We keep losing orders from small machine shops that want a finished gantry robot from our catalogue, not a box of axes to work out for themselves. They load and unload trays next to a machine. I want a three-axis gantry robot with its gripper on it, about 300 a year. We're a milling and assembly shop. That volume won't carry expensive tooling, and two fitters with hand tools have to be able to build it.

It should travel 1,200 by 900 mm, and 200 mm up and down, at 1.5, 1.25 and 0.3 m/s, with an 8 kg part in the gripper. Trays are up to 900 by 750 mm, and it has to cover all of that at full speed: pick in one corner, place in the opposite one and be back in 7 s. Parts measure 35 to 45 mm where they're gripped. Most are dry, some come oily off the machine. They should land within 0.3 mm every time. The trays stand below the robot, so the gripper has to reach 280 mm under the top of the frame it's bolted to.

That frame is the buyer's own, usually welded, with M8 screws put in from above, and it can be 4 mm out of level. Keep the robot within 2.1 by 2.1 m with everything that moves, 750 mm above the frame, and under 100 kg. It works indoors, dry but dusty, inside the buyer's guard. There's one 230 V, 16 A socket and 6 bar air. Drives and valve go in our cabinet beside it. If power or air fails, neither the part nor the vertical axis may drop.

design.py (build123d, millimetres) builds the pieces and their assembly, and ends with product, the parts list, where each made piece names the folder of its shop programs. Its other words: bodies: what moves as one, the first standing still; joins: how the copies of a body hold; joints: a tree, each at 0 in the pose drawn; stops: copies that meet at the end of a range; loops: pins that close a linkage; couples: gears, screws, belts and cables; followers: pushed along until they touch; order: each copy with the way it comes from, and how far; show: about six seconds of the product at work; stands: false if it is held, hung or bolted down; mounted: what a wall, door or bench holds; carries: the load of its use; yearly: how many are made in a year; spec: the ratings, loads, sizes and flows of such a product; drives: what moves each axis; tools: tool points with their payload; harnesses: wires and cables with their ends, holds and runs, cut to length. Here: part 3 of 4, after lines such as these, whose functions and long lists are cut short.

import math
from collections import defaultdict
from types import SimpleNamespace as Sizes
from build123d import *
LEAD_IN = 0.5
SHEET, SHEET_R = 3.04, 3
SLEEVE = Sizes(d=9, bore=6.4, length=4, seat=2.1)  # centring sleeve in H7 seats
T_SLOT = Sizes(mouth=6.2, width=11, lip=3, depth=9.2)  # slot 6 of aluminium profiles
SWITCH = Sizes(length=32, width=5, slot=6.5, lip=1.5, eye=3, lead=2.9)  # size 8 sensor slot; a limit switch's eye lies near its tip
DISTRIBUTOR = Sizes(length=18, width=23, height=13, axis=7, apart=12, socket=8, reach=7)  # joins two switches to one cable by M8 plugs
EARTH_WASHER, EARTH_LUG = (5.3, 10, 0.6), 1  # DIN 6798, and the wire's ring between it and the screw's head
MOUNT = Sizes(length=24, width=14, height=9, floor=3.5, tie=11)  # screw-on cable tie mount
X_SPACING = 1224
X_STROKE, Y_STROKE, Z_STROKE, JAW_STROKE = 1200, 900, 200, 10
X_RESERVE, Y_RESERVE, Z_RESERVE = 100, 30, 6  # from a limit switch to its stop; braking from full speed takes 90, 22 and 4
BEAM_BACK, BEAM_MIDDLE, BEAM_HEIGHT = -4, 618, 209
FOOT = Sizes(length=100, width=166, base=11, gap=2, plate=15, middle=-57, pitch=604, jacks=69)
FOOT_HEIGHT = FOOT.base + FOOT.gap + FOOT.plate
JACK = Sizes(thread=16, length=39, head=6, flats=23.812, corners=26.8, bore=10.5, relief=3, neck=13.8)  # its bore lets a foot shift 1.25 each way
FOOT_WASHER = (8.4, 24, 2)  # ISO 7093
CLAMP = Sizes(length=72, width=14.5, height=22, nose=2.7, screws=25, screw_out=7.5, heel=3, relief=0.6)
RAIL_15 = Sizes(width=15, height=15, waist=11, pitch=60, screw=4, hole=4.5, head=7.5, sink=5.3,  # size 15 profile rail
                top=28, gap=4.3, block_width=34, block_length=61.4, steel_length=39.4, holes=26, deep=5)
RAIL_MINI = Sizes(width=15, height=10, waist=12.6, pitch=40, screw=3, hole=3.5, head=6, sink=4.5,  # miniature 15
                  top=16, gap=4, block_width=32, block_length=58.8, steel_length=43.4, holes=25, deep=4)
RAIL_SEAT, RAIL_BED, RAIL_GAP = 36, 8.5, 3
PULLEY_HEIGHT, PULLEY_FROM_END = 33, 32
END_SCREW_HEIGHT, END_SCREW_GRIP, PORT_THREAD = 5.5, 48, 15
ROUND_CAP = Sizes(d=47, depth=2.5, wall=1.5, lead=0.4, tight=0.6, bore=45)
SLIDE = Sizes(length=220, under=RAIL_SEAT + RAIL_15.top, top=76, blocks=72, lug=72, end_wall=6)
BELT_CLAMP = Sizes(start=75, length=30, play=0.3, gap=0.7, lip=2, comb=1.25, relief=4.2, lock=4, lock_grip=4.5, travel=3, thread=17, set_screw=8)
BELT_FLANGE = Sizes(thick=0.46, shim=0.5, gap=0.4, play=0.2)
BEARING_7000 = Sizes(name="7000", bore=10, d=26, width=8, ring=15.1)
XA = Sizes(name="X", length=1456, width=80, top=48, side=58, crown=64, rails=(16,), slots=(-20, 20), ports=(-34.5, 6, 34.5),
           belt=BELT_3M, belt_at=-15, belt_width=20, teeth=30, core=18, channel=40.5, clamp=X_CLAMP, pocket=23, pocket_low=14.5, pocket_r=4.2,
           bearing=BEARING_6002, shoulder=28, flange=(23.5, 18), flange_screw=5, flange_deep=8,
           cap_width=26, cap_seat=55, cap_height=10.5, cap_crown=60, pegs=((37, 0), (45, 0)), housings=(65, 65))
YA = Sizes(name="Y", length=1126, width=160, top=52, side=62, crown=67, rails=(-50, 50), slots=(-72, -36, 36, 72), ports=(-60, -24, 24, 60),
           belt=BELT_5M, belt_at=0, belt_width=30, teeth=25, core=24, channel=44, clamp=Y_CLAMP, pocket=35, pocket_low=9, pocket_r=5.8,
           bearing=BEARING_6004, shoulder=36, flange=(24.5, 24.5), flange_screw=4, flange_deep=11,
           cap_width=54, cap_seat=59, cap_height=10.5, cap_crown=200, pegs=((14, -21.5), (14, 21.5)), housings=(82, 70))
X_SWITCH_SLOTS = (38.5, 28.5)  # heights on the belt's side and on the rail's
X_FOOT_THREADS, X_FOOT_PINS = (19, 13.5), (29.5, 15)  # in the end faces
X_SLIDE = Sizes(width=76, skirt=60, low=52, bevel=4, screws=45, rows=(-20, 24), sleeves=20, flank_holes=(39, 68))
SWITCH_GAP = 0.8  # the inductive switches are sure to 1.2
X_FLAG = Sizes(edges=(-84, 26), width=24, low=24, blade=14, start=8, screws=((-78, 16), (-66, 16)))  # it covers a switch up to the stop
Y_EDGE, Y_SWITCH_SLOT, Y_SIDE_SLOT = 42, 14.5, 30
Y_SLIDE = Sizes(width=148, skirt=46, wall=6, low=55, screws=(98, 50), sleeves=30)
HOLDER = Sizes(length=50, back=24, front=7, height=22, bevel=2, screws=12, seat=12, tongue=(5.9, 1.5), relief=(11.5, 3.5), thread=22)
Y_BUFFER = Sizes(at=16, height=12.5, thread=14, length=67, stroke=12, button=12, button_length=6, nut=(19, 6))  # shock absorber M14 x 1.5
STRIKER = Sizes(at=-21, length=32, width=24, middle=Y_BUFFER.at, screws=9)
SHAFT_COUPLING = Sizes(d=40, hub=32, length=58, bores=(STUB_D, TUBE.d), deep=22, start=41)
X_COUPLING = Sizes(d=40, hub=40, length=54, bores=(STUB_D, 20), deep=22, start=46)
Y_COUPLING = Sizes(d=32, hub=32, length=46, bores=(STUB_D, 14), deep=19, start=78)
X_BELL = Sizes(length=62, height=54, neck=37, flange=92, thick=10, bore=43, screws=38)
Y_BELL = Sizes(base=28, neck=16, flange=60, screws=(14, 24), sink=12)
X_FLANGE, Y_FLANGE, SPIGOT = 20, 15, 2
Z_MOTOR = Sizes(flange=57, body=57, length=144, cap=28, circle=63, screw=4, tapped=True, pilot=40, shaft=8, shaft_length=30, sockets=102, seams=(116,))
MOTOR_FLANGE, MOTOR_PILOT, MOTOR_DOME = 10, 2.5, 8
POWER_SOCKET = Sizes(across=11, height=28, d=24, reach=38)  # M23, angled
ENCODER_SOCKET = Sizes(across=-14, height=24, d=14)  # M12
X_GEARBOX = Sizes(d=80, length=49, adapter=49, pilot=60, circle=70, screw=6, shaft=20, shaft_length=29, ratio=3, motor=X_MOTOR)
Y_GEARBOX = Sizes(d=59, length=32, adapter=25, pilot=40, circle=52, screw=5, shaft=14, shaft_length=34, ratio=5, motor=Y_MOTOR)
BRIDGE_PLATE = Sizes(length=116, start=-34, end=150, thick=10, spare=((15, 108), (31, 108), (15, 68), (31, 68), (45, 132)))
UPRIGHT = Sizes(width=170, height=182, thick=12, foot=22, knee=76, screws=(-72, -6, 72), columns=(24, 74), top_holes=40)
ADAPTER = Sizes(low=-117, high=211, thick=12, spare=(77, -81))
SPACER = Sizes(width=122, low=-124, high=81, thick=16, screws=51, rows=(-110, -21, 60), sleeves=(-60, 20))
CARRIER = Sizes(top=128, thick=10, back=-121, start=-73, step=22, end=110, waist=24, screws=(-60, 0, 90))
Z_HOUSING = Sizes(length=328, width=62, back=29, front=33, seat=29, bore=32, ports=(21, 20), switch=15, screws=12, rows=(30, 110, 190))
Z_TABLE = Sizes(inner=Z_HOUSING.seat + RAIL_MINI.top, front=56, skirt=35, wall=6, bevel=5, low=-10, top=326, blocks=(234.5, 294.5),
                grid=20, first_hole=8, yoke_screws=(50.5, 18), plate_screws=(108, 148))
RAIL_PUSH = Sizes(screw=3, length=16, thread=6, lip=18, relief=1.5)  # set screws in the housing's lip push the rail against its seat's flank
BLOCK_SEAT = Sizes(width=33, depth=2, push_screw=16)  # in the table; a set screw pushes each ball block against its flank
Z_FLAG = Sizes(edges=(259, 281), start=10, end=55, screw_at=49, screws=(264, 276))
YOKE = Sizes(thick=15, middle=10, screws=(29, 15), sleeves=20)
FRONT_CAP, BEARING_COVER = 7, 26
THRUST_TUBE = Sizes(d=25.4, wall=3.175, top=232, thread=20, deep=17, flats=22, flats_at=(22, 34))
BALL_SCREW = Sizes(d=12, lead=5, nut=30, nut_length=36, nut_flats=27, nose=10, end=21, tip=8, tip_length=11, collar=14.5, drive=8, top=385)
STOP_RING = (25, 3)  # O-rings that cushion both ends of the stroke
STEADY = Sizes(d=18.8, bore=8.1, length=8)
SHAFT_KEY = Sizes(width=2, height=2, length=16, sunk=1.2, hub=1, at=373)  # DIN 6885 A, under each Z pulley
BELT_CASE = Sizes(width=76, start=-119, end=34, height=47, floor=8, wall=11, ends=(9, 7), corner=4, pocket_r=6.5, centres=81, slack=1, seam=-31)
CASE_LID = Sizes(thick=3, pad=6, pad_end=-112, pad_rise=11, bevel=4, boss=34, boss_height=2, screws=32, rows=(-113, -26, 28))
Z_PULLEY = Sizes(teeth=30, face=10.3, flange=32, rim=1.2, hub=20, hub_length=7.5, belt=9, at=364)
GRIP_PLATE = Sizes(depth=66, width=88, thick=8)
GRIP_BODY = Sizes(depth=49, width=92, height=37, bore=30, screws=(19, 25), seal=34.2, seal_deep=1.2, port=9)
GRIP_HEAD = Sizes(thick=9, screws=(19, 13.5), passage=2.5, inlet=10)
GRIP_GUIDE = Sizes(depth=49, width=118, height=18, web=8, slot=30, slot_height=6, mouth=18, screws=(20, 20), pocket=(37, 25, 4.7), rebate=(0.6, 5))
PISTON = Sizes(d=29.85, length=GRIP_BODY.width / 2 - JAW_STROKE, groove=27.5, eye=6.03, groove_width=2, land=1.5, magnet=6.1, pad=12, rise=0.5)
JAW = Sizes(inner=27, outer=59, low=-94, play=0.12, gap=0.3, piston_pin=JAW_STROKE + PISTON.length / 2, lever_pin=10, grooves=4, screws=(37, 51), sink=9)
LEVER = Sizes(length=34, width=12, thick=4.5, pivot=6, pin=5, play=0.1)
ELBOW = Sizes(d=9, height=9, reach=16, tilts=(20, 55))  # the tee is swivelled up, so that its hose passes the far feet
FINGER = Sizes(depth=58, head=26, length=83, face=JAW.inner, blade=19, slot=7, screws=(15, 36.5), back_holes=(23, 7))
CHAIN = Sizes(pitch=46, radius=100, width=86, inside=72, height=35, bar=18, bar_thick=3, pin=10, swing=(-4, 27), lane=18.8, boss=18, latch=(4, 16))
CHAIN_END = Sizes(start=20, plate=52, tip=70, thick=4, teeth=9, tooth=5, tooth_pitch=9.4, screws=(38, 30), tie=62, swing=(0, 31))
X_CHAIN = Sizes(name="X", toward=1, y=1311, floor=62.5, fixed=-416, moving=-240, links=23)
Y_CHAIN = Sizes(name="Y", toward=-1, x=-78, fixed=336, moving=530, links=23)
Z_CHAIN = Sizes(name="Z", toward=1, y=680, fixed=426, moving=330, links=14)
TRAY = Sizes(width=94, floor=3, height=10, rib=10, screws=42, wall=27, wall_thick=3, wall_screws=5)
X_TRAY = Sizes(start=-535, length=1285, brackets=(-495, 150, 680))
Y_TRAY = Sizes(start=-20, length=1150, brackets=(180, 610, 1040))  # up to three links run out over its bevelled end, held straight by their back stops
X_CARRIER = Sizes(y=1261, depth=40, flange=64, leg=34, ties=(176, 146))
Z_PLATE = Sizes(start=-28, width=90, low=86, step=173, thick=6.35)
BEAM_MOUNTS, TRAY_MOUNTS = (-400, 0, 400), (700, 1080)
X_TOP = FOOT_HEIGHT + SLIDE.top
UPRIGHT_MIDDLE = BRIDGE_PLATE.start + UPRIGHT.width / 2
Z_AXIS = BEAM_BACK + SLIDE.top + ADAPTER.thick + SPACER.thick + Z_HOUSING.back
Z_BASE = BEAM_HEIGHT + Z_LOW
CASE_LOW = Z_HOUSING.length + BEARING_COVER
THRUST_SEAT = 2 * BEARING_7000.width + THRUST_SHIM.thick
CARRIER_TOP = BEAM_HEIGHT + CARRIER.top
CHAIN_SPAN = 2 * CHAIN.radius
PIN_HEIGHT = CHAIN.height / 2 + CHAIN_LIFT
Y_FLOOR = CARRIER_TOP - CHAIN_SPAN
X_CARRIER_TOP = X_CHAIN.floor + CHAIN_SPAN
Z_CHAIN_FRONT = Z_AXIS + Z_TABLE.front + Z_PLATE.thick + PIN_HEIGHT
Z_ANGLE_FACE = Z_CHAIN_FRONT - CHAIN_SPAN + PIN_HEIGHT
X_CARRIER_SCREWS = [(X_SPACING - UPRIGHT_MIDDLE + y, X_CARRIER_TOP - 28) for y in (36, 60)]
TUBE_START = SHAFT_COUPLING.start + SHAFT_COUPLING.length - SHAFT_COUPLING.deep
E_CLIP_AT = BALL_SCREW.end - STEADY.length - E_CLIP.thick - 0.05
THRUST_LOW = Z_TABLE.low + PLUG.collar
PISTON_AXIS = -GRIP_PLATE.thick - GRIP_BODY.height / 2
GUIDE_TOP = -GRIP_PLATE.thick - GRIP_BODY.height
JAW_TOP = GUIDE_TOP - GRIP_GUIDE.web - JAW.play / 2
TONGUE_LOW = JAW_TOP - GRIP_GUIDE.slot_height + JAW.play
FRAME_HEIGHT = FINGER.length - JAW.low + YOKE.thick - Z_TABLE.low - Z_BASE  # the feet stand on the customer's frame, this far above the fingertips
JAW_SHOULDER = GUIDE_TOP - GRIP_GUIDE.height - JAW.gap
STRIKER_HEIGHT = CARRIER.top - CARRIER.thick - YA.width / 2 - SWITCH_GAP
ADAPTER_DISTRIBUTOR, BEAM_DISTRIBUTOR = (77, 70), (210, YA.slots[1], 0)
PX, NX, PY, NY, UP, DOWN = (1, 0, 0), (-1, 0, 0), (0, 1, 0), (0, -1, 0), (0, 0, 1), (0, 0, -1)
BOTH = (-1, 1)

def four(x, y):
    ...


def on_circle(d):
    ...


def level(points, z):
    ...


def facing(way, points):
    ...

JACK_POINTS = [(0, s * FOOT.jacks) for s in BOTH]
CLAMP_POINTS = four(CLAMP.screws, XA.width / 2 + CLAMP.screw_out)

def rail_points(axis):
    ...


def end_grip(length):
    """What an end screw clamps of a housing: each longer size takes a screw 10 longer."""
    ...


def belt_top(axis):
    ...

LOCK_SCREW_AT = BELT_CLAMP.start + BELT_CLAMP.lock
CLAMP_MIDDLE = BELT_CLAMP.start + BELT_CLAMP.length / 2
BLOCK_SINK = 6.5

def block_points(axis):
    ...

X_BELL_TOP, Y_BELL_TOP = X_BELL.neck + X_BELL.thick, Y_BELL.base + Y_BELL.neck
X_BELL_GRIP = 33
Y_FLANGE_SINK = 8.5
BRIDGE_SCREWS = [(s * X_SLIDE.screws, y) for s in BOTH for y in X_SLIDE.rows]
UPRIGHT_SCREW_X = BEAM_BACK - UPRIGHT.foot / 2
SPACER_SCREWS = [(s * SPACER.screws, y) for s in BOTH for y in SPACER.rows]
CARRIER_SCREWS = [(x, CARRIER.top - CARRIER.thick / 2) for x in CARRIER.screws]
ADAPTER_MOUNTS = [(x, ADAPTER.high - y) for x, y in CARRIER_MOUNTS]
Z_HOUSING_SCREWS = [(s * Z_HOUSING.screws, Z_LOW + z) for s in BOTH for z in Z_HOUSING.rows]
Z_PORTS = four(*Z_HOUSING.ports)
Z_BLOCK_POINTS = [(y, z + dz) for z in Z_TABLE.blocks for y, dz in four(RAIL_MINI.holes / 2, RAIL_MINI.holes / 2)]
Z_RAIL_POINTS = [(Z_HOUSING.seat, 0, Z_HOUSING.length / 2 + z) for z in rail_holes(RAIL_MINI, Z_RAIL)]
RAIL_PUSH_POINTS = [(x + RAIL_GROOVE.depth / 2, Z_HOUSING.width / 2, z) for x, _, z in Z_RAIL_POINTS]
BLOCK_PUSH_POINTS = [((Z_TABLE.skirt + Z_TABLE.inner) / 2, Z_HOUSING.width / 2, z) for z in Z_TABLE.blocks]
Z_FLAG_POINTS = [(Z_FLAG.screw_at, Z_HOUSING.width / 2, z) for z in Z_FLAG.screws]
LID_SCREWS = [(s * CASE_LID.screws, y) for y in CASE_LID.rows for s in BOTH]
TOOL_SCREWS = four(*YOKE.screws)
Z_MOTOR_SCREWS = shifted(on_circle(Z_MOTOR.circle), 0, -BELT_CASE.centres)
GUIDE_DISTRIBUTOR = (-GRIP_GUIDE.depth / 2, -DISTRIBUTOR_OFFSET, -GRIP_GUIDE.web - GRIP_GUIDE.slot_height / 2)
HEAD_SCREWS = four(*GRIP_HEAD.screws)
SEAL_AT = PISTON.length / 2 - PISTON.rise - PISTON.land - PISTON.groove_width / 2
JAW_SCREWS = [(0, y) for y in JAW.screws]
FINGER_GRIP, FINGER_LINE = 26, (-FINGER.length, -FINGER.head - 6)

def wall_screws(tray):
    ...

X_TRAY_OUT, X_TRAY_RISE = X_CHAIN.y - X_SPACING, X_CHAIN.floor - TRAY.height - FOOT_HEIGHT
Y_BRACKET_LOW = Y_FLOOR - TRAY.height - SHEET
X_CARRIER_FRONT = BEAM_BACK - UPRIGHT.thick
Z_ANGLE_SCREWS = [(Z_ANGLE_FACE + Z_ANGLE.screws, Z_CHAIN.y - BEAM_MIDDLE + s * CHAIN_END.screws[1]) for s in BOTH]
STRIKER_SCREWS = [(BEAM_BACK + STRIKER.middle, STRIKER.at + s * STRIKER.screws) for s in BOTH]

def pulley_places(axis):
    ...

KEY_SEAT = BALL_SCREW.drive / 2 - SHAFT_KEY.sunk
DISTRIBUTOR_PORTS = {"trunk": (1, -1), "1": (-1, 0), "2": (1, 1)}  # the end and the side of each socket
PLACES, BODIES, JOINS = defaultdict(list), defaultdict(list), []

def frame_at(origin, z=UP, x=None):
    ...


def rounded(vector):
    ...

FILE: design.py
class Bench:
    """A sub-assembly: its frame in the robot, the body that it moves with, and its steps in order."""

    def __init__(self, name, frame, body, steps=None):
        self.name, self.frame, self.body, self.steps = name, frame, body, [] if steps is None else steps

    def point(self, *point):
        return rounded((self.frame * Pos(*point)).position)

    def way(self, way):
        return rounded((self.frame * Pos(*way)).position - self.frame.position)

    def at(self, place=Location(), body=None):
        """The same steps, seen from another frame or for another body."""
        return Bench(self.name, self.frame * place, body or self.body, self.steps)

    def aside(self, name, place=Location(), body=None):
        return Bench(name, self.frame * place, body or self.body)

    def copy(self, piece, place=Location(), body=None):
        PLACES[piece].append(self.frame * place)
        BODIES[body or self.body].append(name := f"{piece}-{len(PLACES[piece])}")
        return name

    def step(self, names, way=UP, travel=60, path=None, in_place=None):
        how = {"in_place": in_place} if in_place else {"path": [self.way(move) for move in path]} if path else {"from": self.way(way), "travel": travel}
        self.steps.append({"put": names, **how})

    def put(self, piece, *places, body=None, join=None, **how):
        names = [self.copy(piece, place, body) for place in places or [Location()]]
        self.step(names, **how)
        JOINS.extend([name, *join] for name in names if join)
        return names[0]

    def mount(self, group, **how):
        self.steps.append({"group": group.name, "steps": group.steps})
        self.step(["@" + group.name], **how)

    def screws(self, size, length, way, points, kind="Screw", **how):
        """Points: where the heads bear; they look along way."""
        return self.put(f"{kind} M{size}x{length}", *facing(way, points), **{"way": way, "travel": length + 12, **how})

    def bearing(self, bearing, place, shaft, **how):
        self.step([self.copy(f"Bearing {bearing.name} outer ring", place), inner := self.copy(f"Bearing {bearing.name} inner ring", place, shaft)], **how)
        return inner

    def sleeves(self, way, points):
        self.put("Centring sleeve", *[place * Pos(0, 0, -SLEEVE.length / 2) for place in facing(way, points)], way=way, travel=10)

    def slot_nuts(self, size, way, points, travel):
        """Points: in the mouth of the slot, which runs along x."""
        self.put(f"Slot nut M{size}", *[frame_at(point, way, PX) * Pos(0, 0, -T_SLOT.lip) for point in points], way=PX, travel=travel)

    def tie_mounts(self, way, along, points, screw_length):
        places = [frame_at(point, way, along) for point in points]
        names = [self.copy("Tie mount", place) for place in places]
        self.step(names, way, 15)
        self.screws(5, screw_length, way, [(place * Pos(0, 0, MOUNT.floor)).position for place in places])
        return names

    def distributor(self, way, along, point):
        box = self.at(frame_at(point, way, along))
        name = box.put("Switch distributor", travel=20)
        box.screws(5, 20, UP, [(0, 0, DISTRIBUTOR.height)])
        return name


def switch_places(edges, stroke, reserve, middle=0):
    """The middles of an axis' two limit switches, from its flag's edges and the middle of its stroke."""
    return [middle + edge + s * (stroke / 2 - reserve + SWITCH.length / 2 - SWITCH.eye) for s, edge in zip(BOTH, edges)]


ROBOT = Bench("robot", Pos(0, 0, FRAME_HEIGHT), "frame")
X_DRIVE_AXIS = Pos(pulley_places(XA)[0], 0, FOOT_HEIGHT + PULLEY_HEIGHT)
FEET = [Pos(FOOT.middle + k * FOOT.pitch, y) for y in (0, X_SPACING) for k in (-1, 0, 1)]
SIDES = [Location(), Pos(0, X_SPACING) * Rot(0, 0, 180)]
BEAM = frame_at((BEAM_BACK, BEAM_MIDDLE, BEAM_HEIGHT), PX, PY)
Z_FRAME = Pos(Z_AXIS, BEAM_MIDDLE, Z_BASE)
HAND = Z_FRAME * Pos(YOKE.middle, 0, Z_TABLE.low - YOKE.thick)
STRIKER_EDGES = [STRIKER.at + s * STRIKER.length / 2 for s in BOTH]
X_SWITCHES = switch_places(X_FLAG.edges, X_STROKE, X_RESERVE)
Y_SWITCHES = switch_places(STRIKER_EDGES, Y_STROKE, Y_RESERVE)
Z_SWITCHES = switch_places(Z_FLAG.edges, Z_STROKE, Z_RESERVE, -Z_STROKE / 2)
X_LEAD_CLIPS = [edge + s * X_STROKE / 2 for s, edge in zip(BOTH, X_FLAG.edges)]
Y_NOSES = [edge + s * (Y_STROKE / 2 + Y_BUFFER.button_length) for s, edge in zip(BOTH, STRIKER_EDGES)]
HOLDERS = [frame_at((x + s * HOLDER.length / 2, YA.width / 2, Y_SIDE_SLOT), PY, NX) for s, x in zip(BOTH, Y_NOSES)]
BEAM_SCREWS = [(y + s * column - BEAM_MIDDLE, row, 0) for y, s in ((UPRIGHT_MIDDLE, 1), (X_SPACING - UPRIGHT_MIDDLE, -1))
               for column in UPRIGHT.columns for row in (YA.slots[0], YA.slots[3])]
Y_BRACKET_SCREWS = [(y - BEAM_MIDDLE + s * 10, YA.slots[1], 0) for y in Y_TRAY.brackets for s in BOTH]
BEAM_MOUNT_POINTS = [(x, row, 0) for row in YA.slots[2:] for x in BEAM_MOUNTS]


def moved(points, dx=0, dy=0, dz=0):
    return [(x + dx, y + dy, z + dz) for x, y, z in points]


def fit_feet():
    ROBOT.put("Foot base", *FEET)
    for k, foot in enumerate(FEET, 1):
        top = ROBOT.aside(f"foot {k}", foot)
        top.put("Foot plate", Pos(0, 0, FOOT.base + FOOT.gap))
        top.put("Sleeve lock nut", *facing(UP, level(JACK_POINTS, FOOT_HEIGHT)))
        top.put("Levelling sleeve", *facing(UP, level(JACK_POINTS, FOOT.base)))
        ROBOT.mount(top)
    jacks = [foot * Pos(x, y, FOOT.base + JACK.length) for foot in FEET for x, y in JACK_POINTS]
    ROBOT.put("Foot washer", *jacks)
    ROBOT.put("Foot bolt", *[jack * Pos(0, 0, FOOT_WASHER[2]) for jack in jacks])


def fit_end_housing(module, axis, end, housing, cap, pulley_name, shaft, round_caps):
    length, way_in = axis.housings[end > 0], 1 if axis is XA else -1
    unit = module.aside(housing.lower(), Pos(end * axis.length / 2, 0))
    centre, b, entry = end * (length - PULLEY_FROM_END), axis.bearing, (0, way_in, 0)
    hub = frame_at((centre, axis.belt_at, PULLEY_HEIGHT), entry, (end, 0, 0))
    body = unit.put(housing)
    spindle = unit.aside(f"{housing.lower()} pulley", frame_at(hub.position, PY, (end, 0, 0)))
    wheel = spindle.put(pulley_name, body=shaft)
    spindle.put(f"{axis.name} pulley rim", body=shaft, travel=120, join=(wheel, "glue"))
    for turn in (0, 180):
        seat = spindle.at(Rot(turn, 0, 0) * Pos(0, 0, axis.pocket / 2))
        seat.put(f"{axis.name} belt flange", Pos(0, 0, -BELT_FLANGE.shim - BELT_FLANGE.thick), body=shaft, travel=100)
        seat.put(f"Shim {b.bore}", Pos(0, 0, -BELT_FLANGE.shim), body=shaft, travel=100)
        JOINS.append([seat.bearing(b, Location(), shaft, travel=100), wheel, "glue"])
    unit.mount(spindle, way=entry, travel=axis.width + 60)
    unit.put(f"Circlip {b.d}", hub * Pos(0, 0, axis.pocket / 2 + b.width), way=entry, travel=axis.width)
    module.mount(unit, way=(end, 0, 0))
    module.screws(5, end_grip(length) + 12, (end, 0, 0), [(end * (axis.length / 2 + end_grip(length)), y, END_SCREW_HEIGHT) for y in axis.ports], travel=length + 15)
    covers = module.at(Pos(end * axis.length / 2, 0))
    for side, name in round_caps.items():
        covers.put(name, frame_at((centre, side * (axis.width / 2 - ROUND_CAP.depth), PULLEY_HEIGHT), (0, side, 0)), way=(0, side, 0), travel=10, join=(body, "press"))
    return covers, cap, Pos(0, axis.belt_at, axis.cap_seat) * Rot(0, 0, 90 - 90 * end), body


def fit_belt_axis(module, axis, carries, nuts, ends):
    """A whole belt module; carries: the body of its slide."""
    slide = module.at(body=carries)
    module.put(f"{axis.name} profile")
    for size, way, points in nuts:
        module.slot_nuts(size, way, points, axis.length)
    rails = [module.put(f"{axis.name} rail", Pos(0, y, RAIL_SEAT)) for y in axis.rails]
    module.screws(RAIL_15.screw, 20, UP, level(rail_points(axis), RAIL_SEAT + RAIL_15.height - RAIL_15.sink))
    for rail, y in zip(rails, axis.rails):
        module.put(f"{axis.name} rail cover", Pos(0, y, RAIL_SEAT), join=(rail, "glue"))
    slide.put("Ball block", *[Pos(s * SLIDE.blocks, y, RAIL_SEAT) * Rot(0, 0, 90 - 90 * s) for s in BOTH for y in axis.rails], way=PX, travel=axis.length)
    body = slide.put(f"{axis.name} slide")
    slide.screws(4, 10, UP, level(block_points(axis), SLIDE.top - BLOCK_SINK))
    for s in BOTH:
        grip = slide.aside(f"{module.name} belt end {1 + (s > 0)}", Pos(s * CLAMP_MIDDLE, axis.belt_at))
        clamp = grip.put(f"{axis.name} belt clamp", Pos(-BELT_CLAMP.length / 2, 0))
        grip.put(f"{axis.name} belt comb", Plane.XZ.location, path=[(0, 0, BELT_CLAMP.lip + BELT_CLAMP.play), (2 * BELT_CLAMP.length, 0, 0)], join=(clamp, "glue"))
        slide.mount(grip, way=(s, 0, 0))
        slide.screws(5, 45, (s, 0, 0), [(s * (BELT_CLAMP.start + BELT_CLAMP.length), axis.belt_at, axis.clamp.tension)])
        if axis is XA:
            slide.put("X buffer", frame_at((s * SLIDE.length / 2, XA.rails[0], SLIDE.under), (s, 0, 0), (0, s, 0)), way=(s, 0, 0), travel=10, join=(body, "glue"))
    caps = [fit_end_housing(module, axis, end, *parts) for end, parts in zip(BOTH, ends)]
    # The belt runs with the slide; its ends are clamped, then drawn taut by the tension screws, and the clamps locked
    module.put(f"{axis.name} belt", frame_at((pulley_places(axis)[0], axis.belt_at, PULLEY_HEIGHT), PY, PX), in_place="threaded")
    for s in BOTH:
        plate = slide.at(Pos(s * CLAMP_MIDDLE, axis.belt_at, belt_top(axis)))
        plate.put(f"{axis.name} pressure plate", way=(s, 0, 0))
        plate.put("Clamp set screw", *[Pos(0, side * axis.clamp.press, SHEET + BELT_CLAMP.set_screw) for side in BOTH], travel=30)
    slide.screws(4, 10, UP, [(s * LOCK_SCREW_AT, axis.belt_at + axis.clamp.lock, axis.clamp.top + BELT_CLAMP.lock_grip) for s in BOTH])
    for covers, cap, place, housing in caps:
        covers.put(cap, place, travel=20, join=(housing, "press"))


def fit_x_axes():
    pair = ROBOT.aside("X axes")
    near, far = (pair.aside(name, side * Pos(0, 0, FOOT_HEIGHT)) for name, side in zip(("near X axis", "far X axis"), SIDES))
    closed = {-1: "Round cap", 1: "Round cap"}
    fit_belt_axis(near, XA, "bridge", [], [("Near drive housing", "X plain cap", "Near drive pulley", "x shaft", {-1: "Round cap"}),
                                           ("Near idler housing", "X nose cap", "X idler pulley", "near idler", closed)])
    fit_belt_axis(far, XA, "bridge", [(5, DOWN, [(-x, y, 0) for x in X_TRAY.brackets for y in XA.slots])],
                  [("Far idler housing", "X nose cap", "X idler pulley", "far idler", closed), ("Far drive housing", "X plain cap", "Far drive pulley", "x shaft", {})])
    near.put("Limit switch", *[frame_at((x, XA.width / 2, X_SWITCH_SLOTS[1]), PY, (-s, 0, 0)) for s, x in zip(BOTH, X_SWITCHES)], way=PY, travel=10, join=("X profile-1", "clamp"))
    near.put("Lead clip", *[frame_at((x, XA.width / 2, X_SWITCH_SLOTS[1]), PY, PX) for x in X_LEAD_CLIPS], way=PY, travel=10, join=("X profile-1", "clamp"))
    pair.mount(near)
    shaft = pair.at(X_DRIVE_AXIS, "x shaft")
    first = shaft.put("Shaft coupling", frame_at((0, SHAFT_COUPLING.start, 0), PY, NX), way=PY, join=("Near drive pulley-1", "clamp"))
    tube = shaft.put("Connecting tube", frame_at((0, TUBE_START, 0), PY), way=PY, join=(first, "clamp"))
    second = shaft.put("Shaft coupling", frame_at((0, X_SPACING - SHAFT_COUPLING.start, 0), NY, PX), way=PY, join=(tube, "clamp"))
    JOINS.append([second, "Far drive pulley-1", "clamp"])
    pair.mount(far, way=PY)
    ROBOT.mount(pair)
    clamps = [foot * Rot(0, 0, turn) * Pos(0, XA.width / 2, FOOT_HEIGHT) for foot in FEET for turn in (0, 180)]
    for side, places in ((1, clamps[::2]), (-1, clamps[1::2])):
        ROBOT.put("Profile clamp", *places, path=[(FOOT.length, 0, 0), (0, side * 20, 0)])
    ROBOT.screws(5, 25, UP, [(foot * Pos(x, y, FOOT_HEIGHT + CLAMP.height - 7)).position for foot in FEET for x, y in CLAMP_POINTS])


def fit_gear_motor(bench, name, gearbox, flange, thick, flange_screws, shaft):
    """Flange, gearbox and motor as one group; the flange stands on the bench's origin. Its hub of the coupling is then clamped through a key hole."""
    unit, rotor_body, m = bench.aside(f"{name} gear motor"), f"{name.lower()} rotor", gearbox.motor
    unit.put(flange)
    gears = unit.at(Pos(0, 0, thick))
    _, carrier, sun = parts = [gears.copy(f"{name} gearbox"), gears.copy(f"{name} planet carrier", body=shaft), gears.copy(f"{name} sun wheel", Rot(0, 0, 180), rotor_body)]
    gears.step(parts)
    length, grip = flange_screws
    gears.screws(gearbox.screw, length, DOWN, level(on_circle(gearbox.circle), -grip))
    motor = gears.at(Pos(0, 0, gearbox.length + gearbox.adapter))
    motor.step([motor.copy(f"{name} motor"), rotor := motor.copy(f"{name} rotor", body=rotor_body)])
    for x, y in on_circle(m.circle):
        motor.screws(m.screw, 20, UP, [(x, y, MOTOR_FLANGE)], path=[(0, 0, 22), (x / 2, y / 2, 0)])
    JOINS.extend([[sun, rotor, "clamp"], [f"{name} motor coupling-1", carrier, "clamp"]])
    bench.mount(unit)
    return motor


def fit_x_drive():
    drive = ROBOT.at(X_DRIVE_AXIS * frame_at((0, X_SPACING + XA.width / 2, 0), PY, NX))
    drive.put("X motor coupling", Pos(0, 0, X_COUPLING.start - XA.width / 2) * Rot(0, 0, 180), body="x shaft", join=("Far drive pulley-1", "clamp"))
    drive.put("X coupling housing", travel=80)
    drive.screws(XA.flange_screw, 40, UP, level(four(*XA.flange), X_BELL_GRIP), travel=60)
    motor = fit_gear_motor(drive.at(Pos(0, 0, X_BELL_TOP)), "X", X_GEARBOX, "X gearbox flange", X_FLANGE, (20, 11), "x shaft")
    drive.screws(6, 20, DOWN, level(four(X_BELL.screws, X_BELL.screws), X_BELL.neck), travel=24)
    return motor


def fit_bridge():
    bridge = ROBOT.at(body="bridge")
    bridge.put("X flag", Pos(0, 0, FOOT_HEIGHT))
    bridge.screws(4, 10, UP, level(X_FLAG.screws, X_TOP + SHEET))
    for name, side, s in zip(("near", "far"), SIDES, (1, -1)):
        seat = bridge.at(side * Pos(0, 0, X_TOP))
        seat.sleeves(UP, [(i * X_SLIDE.sleeves, 0, 0) for i in BOTH])
        bracket = seat.aside(f"{name} bracket")
        bracket.put("Bridge plate")
        bracket.put("Upright", Pos(s * BEAM_BACK, UPRIGHT_MIDDLE, BRIDGE_PLATE.thick) * Rot(0, 0, 90 - 90 * s))
        bracket.screws(6, 16, DOWN, [(s * UPRIGHT_SCREW_X, UPRIGHT_MIDDLE + s * y, 6.3) for y in UPRIGHT.screws])
        seat.mount(bracket)
        seat.screws(5, 16, UP, level(BRIDGE_SCREWS, BRIDGE_PLATE.thick - 5.2))
    module = bridge.aside("Y axis", BEAM)
    holder_screws = [tuple((holder * Pos(s * HOLDER.screws, 0)).position) for holder in HOLDERS for s in BOTH]
    nuts = [(6, DOWN, BEAM_SCREWS[:4]), (5, DOWN, [*Y_BRACKET_SCREWS, *BEAM_MOUNT_POINTS, BEAM_DISTRIBUTOR]), (6, DOWN, BEAM_SCREWS[4:]), (6, PY, holder_screws)]
    fit_belt_axis(module, YA, "carriage", nuts,
                  [("Y drive housing", "Y nose cap", "Y drive pulley", "y pulley", {-1: "Round cap"}),
                   ("Y idler housing", "Y plain cap", "Y idler pulley", "y idler", {-1: "Round cap", 1: "Light round cap"})])
    module.put("Limit switch", *[frame_at((x, YA.width / 2, Y_SWITCH_SLOT), PY, (-s, 0, 0)) for s, x in zip(BOTH, Y_SWITCHES)], way=PY, travel=10, join=("Y profile-1", "clamp"))
    for k, (s, holder, x) in enumerate(zip(BOTH, HOLDERS, Y_NOSES), 1):
        stop = module.aside(f"Y stop {k}")
        stop.put("Buffer holder", holder)
        nose = stop.at(frame_at((x, YA.width / 2 + Y_BUFFER.height, Y_BUFFER.at), (-s, 0, 0), UP))
        nose.step([nose.copy("Y buffer"), nose.copy("Y buffer plunger", body=f"y plunger {k}")], travel=80)
        nose.put("Buffer lock nut", frame_at((0, 0, -HOLDER.length), DOWN, PX), way=DOWN, travel=30)
        module.mount(stop, way=PY)
    module.screws(6, 20, PY, moved(holder_screws, dy=HOLDER.seat))
    bridge.mount(module, way=PX, travel=100)
    beam = bridge.at(BEAM)
    beam.screws(6, 20, DOWN, moved(BEAM_SCREWS, dz=-UPRIGHT.thick))
    mounts = beam.tie_mounts(DOWN, PX, BEAM_MOUNT_POINTS, 12)
    drive = bridge.at(Pos(BEAM_BACK + PULLEY_HEIGHT, BEAM_MIDDLE + pulley_places(YA)[0], BEAM_HEIGHT + YA.width / 2))
    drive.put("Y motor coupling", Pos(0, 0, Y_COUPLING.start - YA.width / 2), body="y pulley", join=("Y drive pulley-1", "clamp"))
    drive.put("Y coupling housing")
    drive.screws(YA.flange_screw, 40, UP, level(four(*Y_BELL.screws), Y_BELL_TOP - Y_BELL.sink), travel=60)
    motor = fit_gear_motor(drive.at(Pos(0, 0, Y_BELL_TOP) * Rot(0, 0, 180)), "Y", Y_GEARBOX, "Y gearbox flange", Y_FLANGE, (16, Y_FLANGE - 5.5), "y pulley")
    for x, y in four(*YA.flange):
        drive.screws(YA.flange_screw, 16, UP, [(x, y, Y_BELL_TOP + Y_FLANGE - Y_FLANGE_SINK)], path=[(0, 0, 26), (x, y, 0)])
    return motor, mounts, beam.distributor(DOWN, PX, BEAM_DISTRIBUTOR)

def fit_carriage():
    carriage = ROBOT.at(body="carriage")
    plate = carriage.at(BEAM * Pos(0, 0, SLIDE.top))
    plate.sleeves(UP, [(s * Y_SLIDE.sleeves, 0, 0) for s in BOTH])
    plate.put("Adapter plate")
    plate.screws(6, 16, UP, level(four(*Y_SLIDE.screws), ADAPTER.thick - 6.5))
    mounts = plate.tie_mounts(DOWN, NY, level(ADAPTER_MOUNTS, 0), 12) + plate.tie_mounts(UP, PY, [(*ADAPTER.spare, ADAPTER.thick)], 12)
    carrier = carriage.aside("chain carrier", Pos(0, BEAM_MIDDLE, CARRIER_TOP))
    carrier.put("Y chain carrier")
    carrier.put("Striker", Pos(BEAM_BACK + STRIKER.middle, STRIKER.at, -CARRIER.thick - STRIKER_HEIGHT), way=DOWN)
    carrier.screws(5, 16, UP, level(STRIKER_SCREWS, -5.2))
    carrier.put("Z chain angle", Pos(Z_ANGLE_FACE, Z_CHAIN.y - BEAM_MIDDLE))
    carrier.screws(5, 12, UP, level(Z_ANGLE_SCREWS, SHEET))
    carriage.mount(carrier, way=NX, travel=200)
    plate.screws(5, 16, UP, level(CARRIER_SCREWS, ADAPTER.thick - 5.5))
    return mounts, plate.distributor(UP, PY, (*ADAPTER_DISTRIBUTOR, ADAPTER.thick))


def fit_z_slide():
    unit = ROBOT.aside("Z slide", Z_FRAME, "carriage")
    table, s = unit.at(body="z table"), BALL_SCREW
    unit.put("Z housing")
    unit.put("Z rail", frame_at((Z_HOUSING.seat, 0, Z_HOUSING.length / 2), PX, UP), way=PX)
    unit.put("Rail set screw", *facing(PY, [(x, RAIL_MINI.width / 2 + RAIL_PUSH.length, z) for x, _, z in RAIL_PUSH_POINTS]), way=PY, travel=30)
    unit.screws(RAIL_MINI.screw, 12, PX, moved(Z_RAIL_POINTS, dx=RAIL_MINI.height - RAIL_MINI.sink))
    table.put("Z ball block", *[frame_at((Z_HOUSING.seat, 0, z), PX, UP) for z in Z_TABLE.blocks], travel=140)
    unit.put("Guide bush", way=DOWN)
    unit.put("Front cap", Pos(0, 0, -FRONT_CAP), way=DOWN)
    unit.screws(4, 16, DOWN, level(Z_PORTS, 4.2 - FRONT_CAP))

    spindle = table.aside("spindle")
    spindle.step([spindle.copy("Ball screw", body="z screw"), spindle.copy("Ball nut", Pos(0, 0, THRUST_TUBE.top))])
    spindle.put("Screw steady", Pos(0, 0, s.end - STEADY.length), body="z screw", way=DOWN)
    spindle.put("Steady clip", Pos(0, 0, E_CLIP_AT), body="z screw", way=NX, travel=15)
    tube = spindle.put("Thrust tube", Pos(0, 0, THRUST_LOW), way=DOWN, travel=260)
    spindle.put("Stop ring", Pos(0, 0, THRUST_TUBE.top - STOP_RING[1] / 2), way=DOWN, travel=260, join=(tube, "press"))  # stretched on
    spindle.put("Tube plug", Pos(0, 0, THRUST_LOW), way=DOWN)
    unit.mount(spindle, travel=360)
    unit.put("Bearing cover", Pos(0, 0, Z_HOUSING.length), travel=80)
    unit.put("Thrust shim", Pos(0, 0, CASE_LOW - THRUST_SEAT))
    for k in (2, 1):  # back to back, so that the lock nut preloads them
        unit.bearing(BEARING_7000, Pos(0, 0, CASE_LOW - k * BEARING_7000.width), "z screw")
    unit.put("Screw lock nut", Pos(0, 0, CASE_LOW), body="z screw")

    case = unit.at(Pos(0, 0, CASE_LOW))
    case.put("Belt case")
    case.screws(4, 45, UP, level(Z_PORTS, BELT_CASE.floor), travel=90)
    motor = case.at(frame_at((0, -BELT_CASE.centres, 0), DOWN, PY))
    motor.step([motor.copy("Z motor"), motor.copy("Z rotor", body="z rotor")])
    case.screws(Z_MOTOR.screw, 16, UP, level(Z_MOTOR_SCREWS, BELT_CASE.floor), travel=60)
    stage, shafts = unit.aside("Z belt stage", Pos(0, 0, Z_PULLEY.at)), ((0, "z screw"), (-BELT_CASE.centres, "z rotor"))
    for y, shaft in shafts:
        unit.put("Shaft key", frame_at((-KEY_SEAT, y, SHAFT_KEY.at), NX, PY), body=shaft, path=[(-5, 0, 0), (0, 0, 60)])
        stage.put("Z pulley", Pos(0, y) * Rot(0, 0, 90), body=shaft)
    stage.put("Z belt", Pos(0, 0, Z_PULLEY.hub_length + Z_PULLEY.rim + Z_PULLEY.face / 2) * Rot(0, 0, -90), in_place="threaded")
    unit.mount(stage)
    for y, shaft in shafts:  # the keys drive; the set screws on them only keep the pulleys from sliding
        unit.put("Set screw", frame_at((-KEY_SEAT - SHAFT_KEY.height - 5, y, Z_PULLEY.at + Z_PULLEY.hub_length / 2), NX), body=shaft, way=NX, travel=40)
    case.put("Case lid", Pos(0, 0, BELT_CASE.height))
    case.screws(4, 12, UP, level(LID_SCREWS, BELT_CASE.height + CASE_LID.thick))

    table.put("Z table", way=PX)
    table.put("Block set screw", *facing(PY, [(x, RAIL_MINI.block_width / 2 + BLOCK_SEAT.push_screw, z) for x, _, z in BLOCK_PUSH_POINTS]), way=PY, travel=25)
    table.screws(3, 10, PX, [(Z_TABLE.front - 4.5, y, z) for y, z in Z_BLOCK_POINTS])
    unit.put("Limit switch", *[frame_at((Z_HOUSING.switch, Z_HOUSING.width / 2, z), PY, (0, 0, -i)) for i, z in zip(BOTH, Z_SWITCHES)], way=PY, travel=10,
             join=("Z housing-1", "clamp"))
    table.put("Flag washer", *facing(PY, Z_FLAG_POINTS), way=PY, travel=10)
    table.put("Z flag", frame_at((0, Z_HOUSING.width / 2 + SWITCH_GAP + SHEET, 0), NY, PX), way=PY, travel=10)
    table.screws(4, 10, PY, moved(Z_FLAG_POINTS, dy=SWITCH_GAP + SHEET))
    table.put("Stop ring", Pos(0, 0, Z_TABLE.low + STOP_RING[1] / 2), way=DOWN)
    yoke = table.at(Pos(0, 0, Z_TABLE.low - YOKE.thick))
    yoke.put("Yoke", way=DOWN)
    yoke.screws(8, 20, DOWN, [(0, 0, 8.5)])
    yoke.screws(5, 20, DOWN, [(Z_TABLE.yoke_screws[0], i * Z_TABLE.yoke_screws[1], 5.5) for i in BOTH])

    seat = BEAM * Pos(0, 0, SLIDE.top + ADAPTER.thick)
    spacer = unit.at(Z_FRAME.inverse() * seat)
    spacer.put("Spacer plate", way=DOWN)
    spacer.screws(5, 16, DOWN, level(Z_HOUSING_SCREWS, 8))
    adapter = ROBOT.at(seat, "carriage")
    adapter.sleeves(UP, [(0, y, 0) for y in SPACER.sleeves])
    adapter.mount(unit)
    adapter.screws(6, 20, UP, level(SPACER_SCREWS, SPACER.thick - 6.5))
    return motor


LEVER_ANGLE = math.degrees(math.atan2(JAW_STROKE / 2, JAW.lever_pin))
JAWS = {"jaw": Location(), "second jaw": Rot(0, 0, 180)}
PISTONS = {"piston": "jaw", "second piston": "second jaw"}
HEAD_PORTS = [frame_at((-GRIP_BODY.depth / 2, s * (GRIP_BODY.width + GRIP_HEAD.thick) / 2, PISTON_AXIS), NX, PY) * Rot(0, 0, -s * tilt)
              for s, tilt in zip(BOTH, ELBOW.tilts)]
MIDDLE_PORT = frame_at((-GRIP_BODY.depth / 2, 0, PISTON_AXIS + GRIP_BODY.port), NX, PY)
AIR_ROOMS = {"Air fitting-1": 2 - GRIP_BODY.width / 2, "Air fitting-2": 0, "Air tee-1": GRIP_BODY.width / 2 - 2}  # where each fitting feeds the bore
JAW_SWITCHES = [frame_at((-GRIP_BODY.depth / 2, s * y, PISTON_AXIS), NX, (0, s, 0))  # gripped, and open
                for s, y in zip(BOTH, (JAW.piston_pin - JAW_STROKE / 2, JAW.piston_pin))]


def fit_gripper():
    hand = ROBOT.aside("gripper", HAND, "z table")
    guide = hand.put("Jaw guide", Pos(0, 0, GUIDE_TOP))
    hand.put("Lever pivot", Pos(0, 0, GUIDE_TOP - GRIP_GUIDE.web), join=(guide, "press"))
    for body, turn in JAWS.items():
        side = hand.at(turn, body)
        jaw = side.put("Base jaw", way=PY)
        side.put("Lever pin", Pos(JAW.lever_pin, JAW_STROKE / 2, TONGUE_LOW + LEAD_IN), join=(jaw, "press"))
    hand.put("Lever", Pos(0, 0, GUIDE_TOP - GRIP_GUIDE.pocket[2]) * Rot(0, 0, LEVER_ANGLE), body="lever")
    cylinder = hand.put("Gripper cylinder", Pos(0, 0, PISTON_AXIS))
    hand.screws(3, 20, DOWN, level(four(*GRIP_GUIDE.screws), GUIDE_TOP - GRIP_GUIDE.height + 4), travel=60)
    for k, (body, jaw) in enumerate(PISTONS.items(), 1):
        side, s = hand.at(JAWS[jaw], jaw), BOTH[-k]
        piston = hand.aside(body, frame_at((0, s * JAW.piston_pin, PISTON_AXIS), PY, PX), body)
        plunger = piston.put("Piston")
        piston.put("Piston magnet", frame_at((4 - PISTON.d / 2, 0, 0), NX), way=NX, join=(plunger, "glue"))
        for end in BOTH:
            piston.put("Piston seal", Pos(0, 0, end * SEAL_AT), way=(0, 0, end), travel=15)
        side.mount(piston, way=PY)
        side.put("Piston pin", Pos(0, JAW.piston_pin, JAW_SHOULDER + JAW.gap), way=DOWN, join=(f"Base jaw-{k}", "press"))
    for s in BOTH:
        head = hand.at(frame_at((0, s * GRIP_BODY.width / 2, PISTON_AXIS), (0, s, 0), PX))
        head.put("Head seal", Pos(0, 0, -GRIP_BODY.seal_deep / 2))
        head.put("End head")
        head.screws(3, 12, UP, level(HEAD_SCREWS, GRIP_HEAD.thick - 4))
    hand.put("Jaw switch", *JAW_SWITCHES, way=NX, join=(cylinder, "clamp"))
    hand.put("Gripper plate", Pos(0, 0, -GRIP_PLATE.thick))
    hand.screws(4, 10, UP, level(four(*GRIP_BODY.screws), -4.5))
    wrist = ROBOT.at(HAND, "z table")
    hand.sleeves(UP, [(0, s * YOKE.sleeves, 0) for s in BOTH])
    wrist.mount(hand, way=DOWN)
    wrist.screws(4, 20, DOWN, level(TOOL_SCREWS, -GRIP_PLATE.thick), travel=110)
    wrist.put("Air fitting", HEAD_PORTS[0], MIDDLE_PORT, way=NX, travel=20)
    wrist.put("Air tee", HEAD_PORTS[1], way=NX, travel=20)
    for body, turn in JAWS.items():
        side = wrist.at(turn * Pos(0, 0, JAW.low), body)
        side.put("Top jaw", Pos(0, 0, -JAW.low), way=DOWN)
        side.screws(6, 30, DOWN, level(JAW_SCREWS, JAW.sink), travel=50)
        finger = side.aside(f"finger of the {body}")
        blade = finger.put("Finger")
        finger.put("Finger pad", frame_at((0, FINGER.face, -(FINGER.length + FINGER.head) / 2), NY, PX), way=NY, travel=10, join=(blade, "glue"))
        side.mount(finger, way=DOWN)
        side.screws(4, 35, DOWN, [(s * FINGER.screws[0], FINGER.screws[1], -FINGER_GRIP) for s in BOTH], travel=100)
    return wrist.at(Pos(0, 0, GUIDE_TOP)).distributor(NX, PY, GUIDE_DISTRIBUTOR)


def fit_tray(bench, name, tray, mounts=()):
    unit = bench.aside(f"{name} tray")
    unit.put(f"{name} tray")
    outside = TRAY.width / 2 + TRAY.wall_thick
    unit.put(f"{name} guide wall", frame_at((0, outside, 0), NY, PX), way=PY)
    unit.screws(4, 8, PY, [(x, outside, -TRAY.height / 2) for x in wall_screws(tray)], "Button screw")
    ties = []
    if points := [(x - tray.start, s * CHAIN.lane, 0) for s in BOTH for x in mounts]:
        ties = unit.tie_mounts(UP, PX, points, 12)
        unit.put("Nut M5", *facing(DOWN, moved(points, dz=-TRAY.floor)), way=DOWN, travel=10)
    bench.mount(unit)
    return ties


def fit_trays():
    under = [Pos(x, X_SPACING, FOOT_HEIGHT) for x in X_TRAY.brackets]
    ROBOT.put("X tray bracket", *under, way=PY, travel=100)
    ROBOT.screws(5, 10, DOWN, [(place * Pos(0, y, -SHEET)).position for place in under for y in XA.slots])
    fit_tray(ROBOT.at(Pos(X_TRAY.start, X_CHAIN.y, X_CHAIN.floor)), "X", X_TRAY)
    ROBOT.screws(4, 12, DOWN, [(place * Pos(0, X_TRAY_OUT + TRAY.screws, X_TRAY_RISE - SHEET)).position for place in under])
    bridge = ROBOT.at(body="bridge")
    bridge.put("Y tray bracket", *[Pos(BEAM_BACK, y, Y_BRACKET_LOW) for y in Y_TRAY.brackets], way=NX)
    bridge.at(BEAM).screws(5, 10, DOWN, moved(Y_BRACKET_SCREWS, dz=-SHEET))
    ties = fit_tray(bridge.at(Pos(Y_CHAIN.x, Y_TRAY.start, Y_FLOOR) * Rot(0, 0, 90)), "Y", Y_TRAY, TRAY_MOUNTS)
    bridge.screws(4, 12, DOWN, [(Y_CHAIN.x + s * TRAY.screws, y, Y_BRACKET_LOW) for y in Y_TRAY.brackets for s in BOTH])
    bridge.put("X chain carrier", Pos(X_CARRIER_FRONT, X_CARRIER.y, X_CARRIER_TOP), way=NX)
    bridge.screws(6, 12, NX, [(X_CARRIER_FRONT - SHEET, y, z) for y, z in X_CARRIER_SCREWS])
    return ties


# Each chain has a frame on its fixed pivot: x toward the loop, z toward the moving run.
X_CHAIN.frame = frame_at((X_CHAIN.fixed, X_CHAIN.y, X_CHAIN.floor + PIN_HEIGHT), UP, PX)
Y_CHAIN.frame = frame_at((Y_CHAIN.x, Y_CHAIN.fixed, Y_FLOOR + PIN_HEIGHT), UP, NY)
Z_CHAIN.frame = frame_at((Z_CHAIN_FRONT - CHAIN_SPAN, Z_CHAIN.y, Z_CHAIN.fixed), PX, UP)
X_CHAIN.floors, Y_CHAIN.floors, Z_CHAIN.floors = (TRAY.floor, SHEET), (TRAY.floor, None), (SHEET, None)  # between an end and its nuts; the others are tapped
CHAINS = [(X_CHAIN, "frame", "bridge"), (Y_CHAIN, "bridge", "carriage"), (Z_CHAIN, "carriage", "z table")]


def chain_pins(links, reach):
    """The pins of a chain that lies in a U from the origin to (reach, CHAIN_SPAN)."""
    def walk(centre, r):
        def spot(t):
            turn = min(max((t - centre) / r, 0), math.pi)
            return min(t, centre) + r * math.sin(turn) - max(t - centre - math.pi * r, 0), r - r * math.cos(turn)
        marks = [0.0]
        for _ in range(links):
            t = marks[-1] + CHAIN.pitch
            for _ in range(6):
                t += CHAIN.pitch - math.dist(spot(t), spot(marks[-1]))
            marks.append(t)
        return [spot(t) for t in marks]

    centre, r = (links * CHAIN.pitch - math.pi * CHAIN.radius + reach) / 2, CHAIN.radius
    for _ in range(12):
        x, z = walk(centre, r)[-1]
        centre, r = centre + (reach - x) / 2, r + (CHAIN_SPAN - z) / 2
    return walk(centre, r)


def chain_shape(chain, travel=0):
    """Pins, the links' headings and the bend at each pin, with the axis at travel."""
    pins = chain_pins(chain.links, chain.toward * (chain.moving + travel - chain.fixed))
    headings = [math.degrees(math.atan2(abs(b[1] - a[1]), b[0] - a[0])) for a, b in zip(pins, pins[1:])]
    return pins, headings, [b - a for a, b in zip([0] + headings, headings)]


def fit_chain(chain, fixed_body, moving_body):
    pins, headings, _ = chain_shape(chain)
    line = ROBOT.at(chain.frame)
    fixed = line.at(Rot(0, 180, 0) if chain is Z_CHAIN else Rot(0, 0, 180), fixed_body)
    moving = line.at(Pos(pins[-1][0], 0, CHAIN_SPAN) * Rot(0, 0, 180), moving_body)
    points = [(CHAIN_END.screws[0], s * CHAIN_END.screws[1], CHAIN_END.thick - PIN_HEIGHT) for s in BOTH]
    ends = []
    for end, piece, floor in zip((fixed, moving), ("Chain fixed end", "Chain moving end"), chain.floors):
        ends.append((end.put(piece, travel=20), end))
        end.screws(4, 12 if floor else 10, UP, points)
        if floor:
            end.put("Nut M4", *facing(DOWN, moved(points, dz=-CHAIN_END.thick - floor)), way=DOWN, travel=10)
    # The links' side plates spring open and snap over each other's pins
    for k, ((x, z), heading) in enumerate(zip(pins, headings), 1):
        line.put("Chain link", Pos(x, 0, z) * Rot(0, -heading, 0), body=f"{chain.name} chain link {k}", in_place="opened")
    return ends


fit_feet()
fit_x_axes()
X_MOTOR_AT = fit_x_drive()
Y_MOTOR_AT, BEAM_TIES, Y_BOX = fit_bridge()
ADAPTER_TIES, Z_BOX = fit_carriage()
Z_MOTOR_AT = fit_z_slide()
JAW_BOX = fit_gripper()
TRAY_TIES = fit_trays()
Z_PLATE_AT = ROBOT.at(frame_at((Z_AXIS + Z_TABLE.front, BEAM_MIDDLE, Z_BASE), PX, PY), "z table")
Z_PLATE_AT.put("Z chain plate")
Z_PLATE_AT.screws(4, 12, UP, [(0, y, Z_PLATE.thick) for y in Z_TABLE.plate_screws], "Button screw")
EARTH_POINT = (-XA.length / 2 - XA.housings[1], X_SPACING + X_FOOT_THREADS[0], FOOT_HEIGHT + X_FOOT_THREADS[1])  # a bare thread
ROBOT.put("Earth lock washer", frame_at(EARTH_POINT, NX), way=NX, travel=10)
ROBOT.put("Earth screw", frame_at(EARTH_POINT, NX) * Pos(0, 0, EARTH_WASHER[2] + EARTH_LUG), way=NX, travel=20)
CHAIN_ENDS = {chain.name: fit_chain(chain, *rest) for chain, *rest in CHAINS}


# ================================================================ Motion

def joint(name, kind, on, moves, at, axis, *limits):
    return {"name": name, "type": kind, "on": on, "moves": moves, "at": rounded(at), "axis": list(axis), **({"range": list(limits)} if limits else {})}


def spindle_joint(body, on, piece, axis, copy=0):
    return joint(body, "hinge", on, body, PLACES[piece][copy].position, axis)


def chain_joints(chain, fixed_body):
    pins, _, bends = chain_shape(chain)
    line, links = ROBOT.at(chain.frame), [fixed_body] + [f"{chain.name} chain link {k + 1}" for k in range(chain.links)]
    for k, ((x, z), bend) in enumerate(zip(pins, bends)):
        pin = (f"{chain.name} chain {k + 1}", "hinge", links[k], links[k + 1], line.point(x, 0, z), line.way(NY))
        yield {**joint(*pin, *(round(a - bend, 2) for a in (CHAIN.swing if k else CHAIN_END.swing))), "limp": True}


HAND_AT = ROBOT.at(HAND)
JOINTS = [
    joint("x", "slide", "frame", "bridge", ROBOT.point(0, XA.rails[0], FOOT_HEIGHT + RAIL_SEAT + RAIL_15.height), PX, -X_STROKE / 2, X_STROKE / 2),
    joint("y", "slide", "bridge", "carriage", ROBOT.at(BEAM).point(0, 0, RAIL_SEAT + RAIL_15.height), PY, -Y_STROKE / 2, Y_STROKE / 2),
    joint("z", "slide", "carriage", "z table", PLACES["Ball nut"][0].position, UP, -Z_STROKE, 0),
    joint("grip", "slide", "z table", "piston", PLACES["Piston"][0].position, NY, 0, JAW_STROKE),
    joint("second piston", "slide", "z table", "second piston", PLACES["Piston"][1].position, PY, 0, JAW_STROKE),
    joint("jaw", "slide", "z table", "jaw", HAND_AT.point(0, JAW.inner, JAW_TOP), NY, 0, JAW_STROKE),
    joint("second jaw", "slide", "z table", "second jaw", HAND_AT.point(0, -JAW.inner, JAW_TOP), PY, 0, JAW_STROKE),
    *(joint(f"y plunger {k}", "slide", "bridge", f"y plunger {k}", place.position, (0, s, 0), 0, Y_BUFFER.stroke)
      for k, (s, place) in enumerate(zip(BOTH, PLACES["Y buffer"]), 1)),
    spindle_joint("lever", "z table", "Lever", UP),
    spindle_joint("x shaft", "frame", "Far drive pulley", PY),
    spindle_joint("near idler", "frame", "X idler pulley", PY),
    spindle_joint("far idler", "frame", "X idler pulley", PY, 1),
    spindle_joint("x rotor", "frame", "X rotor", PY),
    spindle_joint("y pulley", "bridge", "Y drive pulley", UP),
    spindle_joint("y idler", "bridge", "Y idler pulley", UP),
    spindle_joint("y rotor", "bridge", "Y rotor", UP),
    spindle_joint("z screw", "carriage", "Bearing 7000 inner ring", UP),
    spindle_joint("z rotor", "carriage", "Z rotor", UP),
    *(pin for chain, fixed_body, _ in CHAINS for pin in chain_joints(chain, fixed_body)),
]
LOOPS = [
    *({"between": [piston, jaw], "at": HAND_AT.at(JAWS[jaw]).point(0, JAW.piston_pin, PISTON_AXIS - 5), "axis": list(UP)} for piston, jaw in PISTONS.items()),
    *({"between": ["lever", body], "type": "slot", "at": HAND_AT.at(turn).point(JAW.lever_pin, JAW_STROKE / 2, GUIDE_TOP - LEVER.thick / 2), "axis": list(UP),
       "along": HAND_AT.at(Rot(0, 0, LEVER_ANGLE)).way(PX)} for body, turn in JAWS.items()),
    *({"between": [f"{chain.name} chain link {chain.links}", moving_body], "at": CHAIN_ENDS[chain.name][1][1].point(0, 0, 0), "axis": ROBOT.at(chain.frame).way(NY)}
      for chain, _, moving_body in CHAINS),
]
X_TURN, Y_TURN, Z_TURN = 360 / (XA.teeth * XA.belt.pitch), 360 / (YA.teeth * YA.belt.pitch), -360 / BALL_SCREW.lead  # degrees a millimetre
COUPLES = [
    {"follows": "x shaft", "drive": "x", "ratio": X_TURN, "between": ["X pulley rim-4", "X belt comb-3"], "belt": "X belt-2"},
    {"follows": "near idler", "drive": "x shaft", "between": ["X pulley rim-2", "X pulley rim-1"], "belt": "X belt-1"},
    {"follows": "far idler", "drive": "x shaft", "between": ["X pulley rim-3", "X pulley rim-4"], "belt": "X belt-2"},
    {"follows": "x rotor", "drive": "x shaft", "ratio": X_GEARBOX.ratio, "between": ["X sun wheel-1", "X planet carrier-1"], "unit": True},
    {"follows": "y pulley", "drive": "y", "ratio": Y_TURN, "between": ["Y pulley rim-1", "Y belt comb-1"], "belt": "Y belt-1"},
    {"follows": "y idler", "drive": "y pulley", "between": ["Y pulley rim-2", "Y pulley rim-1"], "belt": "Y belt-1"},
    {"follows": "y rotor", "drive": "y pulley", "ratio": Y_GEARBOX.ratio, "between": ["Y sun wheel-1", "Y planet carrier-1"], "unit": True},
    {"follows": "z screw", "drive": "z", "ratio": Z_TURN, "between": ["Ball screw-1", "Ball nut-1"], "unit": True},
    {"follows": "z rotor", "drive": "z screw", "between": ["Z pulley-2", "Z pulley-1"], "belt": "Z belt-1"},
]
PICK, PLACE = ((s * (X_STROKE / 2 - X_RESERVE - 20), -s * (Y_STROKE / 2 - Y_RESERVE - 20)) for s in (1, -1))  # opposite corners, short of the limit switches
RAISED, LOWERED = -Z_RESERVE - 4, Z_RESERVE + 4 - Z_STROKE
CYCLE = [(0, 0, RAISED, 0, 0.1), (*PICK, RAISED, 0, 0.8), (*PICK, LOWERED, 0, 0.7), (*PICK, LOWERED, JAW_STROKE, 0.2), (*PICK, RAISED, JAW_STROKE, 0.7),
         (*PLACE, RAISED, JAW_STROKE, 1.1), (*PLACE, LOWERED, JAW_STROKE, 0.7), (*PLACE, LOWERED, 0, 0.2), (*PLACE, RAISED, 0, 0.7),
         (0, 0, RAISED, 0, 0.7)]  # x, y, z, grip, seconds
STRIDE = Sizes(mm=50, seconds=0.1)


def pick_and_place():
    before = (0, 0, 0, 0)
    for *goal, seconds in CYCLE:
        count = max(math.ceil(max(abs(b - a) for a, b in zip(before, goal)) / STRIDE.mm), round(seconds / STRIDE.seconds))
        for k in range(1, count + 1):
            pose = [round(a + (b - a) * k / count, 3) for a, b in zip(before, goal)]
            move = dict(zip(("x", "y", "z", "grip"), pose))
            for (chain, *_), a, b, travel in zip(CHAINS, before, goal, pose):
                if a != b:
                    bends = zip(chain_shape(chain, travel)[2], chain_shape(chain)[2])
                    move.update({f"{chain.name} chain {n}": round(now - drawn, 4) for n, (now, drawn) in enumerate(bends, 1)
                                 if 1 < n < chain.links})
            yield {"move": move, "seconds": round(seconds / count, 3), "steady": True}
        before = goal


# ================================================================ Wiring
# The three servo drives, the 24 V supply, the valve and the stop circuit stand in a cabinet of their own; all lines run on to it.
#   325 V DC link, from 230 V mains: X motor 5.2 A, Y motor 2.4 A, Z motor 1.9 A, each from its drive by a screened power cable with earth.
#   24 V DC: Z brake 0.5 A, from the Z drive's brake output by a pair in the power cable; eight PNP switches, 0.01 A each, to the drives' and the controller's inputs.
#     The two switches of the bridge, of the Z slide and of the gripper plug into a distributor there, and one plugged cable runs on from each.
#   5 V DC: three multi-turn absolute encoders, 0.2 A each, from their drives by screened cables; doubled supply cores lose 0.15 V over 15 m.
#   6 bar: two hoses from a 5/2 valve to the gripper: one between the pistons, one to both end heads.
# The cabinet holds the breaker of each drive, the 24 V fuses, and check valves that keep the gripper shut if the air fails.
# Each motor is earthed by its cable, and the frame by a wire of its own.
# The robot runs inside the customer's guard. Its door and the emergency stop command a safe stop 1 on two channels: the drives brake at peak force,
# the Z brake closes, and only then is torque taken off. If the mains fail, the drives brake on their DC link and then short the windings.
# A covered limit switch makes its drive brake at peak force, and allows only creep speed from there to the stop: 200 mm/s in X and Y, 40 in Z.

POWER_D, ENCODER_D, TRUNK_D, HOSE_D = 8.5, 6, 4.5, 4
POWER_BUNDLE, SIGNAL_BUNDLE, Y_BUNDLE, Z_BUNDLE, HAND_BUNDLE = 17, 15.5, 10.5, 12.5, 8.7
M23 = {"U": ("1", "black"), "V": ("2", "brown"), "PE": ("3", "green-yellow"), "W": ("6", "grey")}  # 5 + PE insert: 3 is the leading earth contact
BRAKE = {"brake+": ("4", "red"), "brake-": ("5", "blue")}
ENCODER = {"0V sense": ("1", "white 0.34 mm2"), "5V sense": ("2", "blue 0.34 mm2"), "data+": ("3", "grey"), "data-": ("4", "pink"),  # EnDat 2.2 on M12
           "0V": ("5", "green 0.34 mm2"), "clock-": ("6", "yellow"), "clock+": ("7", "violet"), "5V": ("8", "brown 0.34 mm2")}
PNP = {"24V": ("1", "brown"), "0V": ("3", "blue"), "signal": ("4", "black")}
PNP_PAIR = {"24V": ("1", "brown"), "signal 2": ("2", "white"), "0V": ("3", "blue"), "signal 1": ("4", "black")}


def power_cable(axis, amps, brake=False):
    cores = [[f"{axis} {net}", f"{axis} {net}", pin, colour, 0 if net == "PE" else amps] for net, (pin, colour) in M23.items()]
    cores += [[f"{axis} {net}", f"{axis} {net}", pin, colour, 0.5] for net, (pin, colour) in BRAKE.items() if brake]
    return {"kind": f"{len(cores)}x0.75 screened robot cable 600 V", "d": POWER_D, "from": "cabinet", "to": f"{axis} power", "cores": cores}


def signal_cable(end, pins, d, amps, kind="screened robot cable", start="cabinet"):
    return {"kind": f"{len(pins)}x0.14 {kind}", "d": d, "from": start, "to": end,
            "cores": [[f"{end} {net}", f"{end} {net}", pin, colour, amps] for net, (pin, colour) in pins.items()]}


def encoder_cable(axis):
    return signal_cable(f"{axis} encoder", ENCODER, ENCODER_D, 0.2)


def switch_lead(end, start="cabinet"):
    return signal_cable(end, PNP, SWITCH.lead, 0.01, "robot cable", start)


def trunk_cable(end):
    return signal_cable(end, PNP_PAIR, TRUNK_D, 0.02, "robot cable")


def hose(start, end):
    return {"kind": "grey PU hose 4", "d": HOSE_D, "from": start, "to": end}


def placed(name):
    """The frame of a copy."""
    piece, number = name.rsplit("-", 1)
    return Bench(name, PLACES[piece][int(number) - 1], "")


def power_end(axis, motor, m):
    p = POWER_SOCKET
    return {"on": f"{axis} motor-1", "by": "M23 6", "at": motor.point(p.across, m.body / 2 + p.height, m.sockets - p.reach), "out": motor.way(DOWN), "row": motor.way(PX)}


def encoder_end(axis, motor, m):
    e = ENCODER_SOCKET
    return {"on": f"{axis} motor-1", "by": "M12 8", "at": motor.point(e.across, m.body / 2 + e.height, m.sockets), "out": motor.way(PY), "row": motor.way(PX),
            "exit": motor.way(DOWN)}


def switch_end(name, at=(-SWITCH.length / 2, 0, -SWITCH.slot / 2), out=NX):
    return {"on": name, "by": "lead", "at": placed(name).point(*at), "out": placed(name).way(out)}


def distributor_end(name, port):
    d, box, (end, side) = DISTRIBUTOR, placed(name), DISTRIBUTOR_PORTS[port]
    return {"on": name, "by": "M8 4" if port == "trunk" else "M8 3", "at": box.point(end * (d.length / 2 + d.reach), side * d.apart / 2, d.axis),
            "out": box.way((end, 0, 0)), "row": box.way(PY), "keyed": "a label with its socket's number"}


def plugged_switch(name, switch, socket, *route, **holds):
    """A switch's own lead, from the switch to its distributor."""
    return {"name": name, "ends": {name: switch, "plug": socket}, "holds": holds, "runs": [[name, *route, "plug"]], "cables": [switch_lead(name, "plug")]}


def hose_end(name, outlet=1):
    return {"on": name, "by": "fitting", "at": placed(name).point(outlet * ELBOW.reach, 0, ELBOW.height), "out": placed(name).way((outlet, 0, 0))}


def cabinet(point, out):
    return {"by": "open", "at": ROBOT.point(*point), "out": list(out)}


def mount_tie(name, d):
    return {"tie": name, "at": placed(name).point(MOUNT.tie, 0, MOUNT.height + d / 2 + 0.3), "along": placed(name).way(PX)}


def lead_clip(name):
    return {"by": name, "at": placed(name).point(0, 0, -SWITCH.slot / 2), "along": placed(name).way(PX)}


def chain_ties(chain, side, d):
    """Ties on the combs at both ends of a chain, in its lane on one side."""
    lane = Vector(ROBOT.at(chain.frame).way((0, side * CHAIN.lane, 0)))
    return {f"{chain.name} {which}": {"tie": name, "at": rounded(Vector(end.point(CHAIN_END.tie, 0, 6.3 + d / 2 - PIN_HEIGHT)) + lane), "along": end.way(NX)}
            for which, (name, end) in zip(("fixed", "moving"), CHAIN_ENDS[chain.name])}


def chain_run(chain):
    x, z = max(chain_shape(chain)[0])
    bend = ROBOT.at(chain.frame).point(x, 0, z)
    return {"via": [f"{chain.name} fixed", chain.links * CHAIN.pitch + 2 * CHAIN_END.tie, bend, f"{chain.name} moving"], "chain": True}
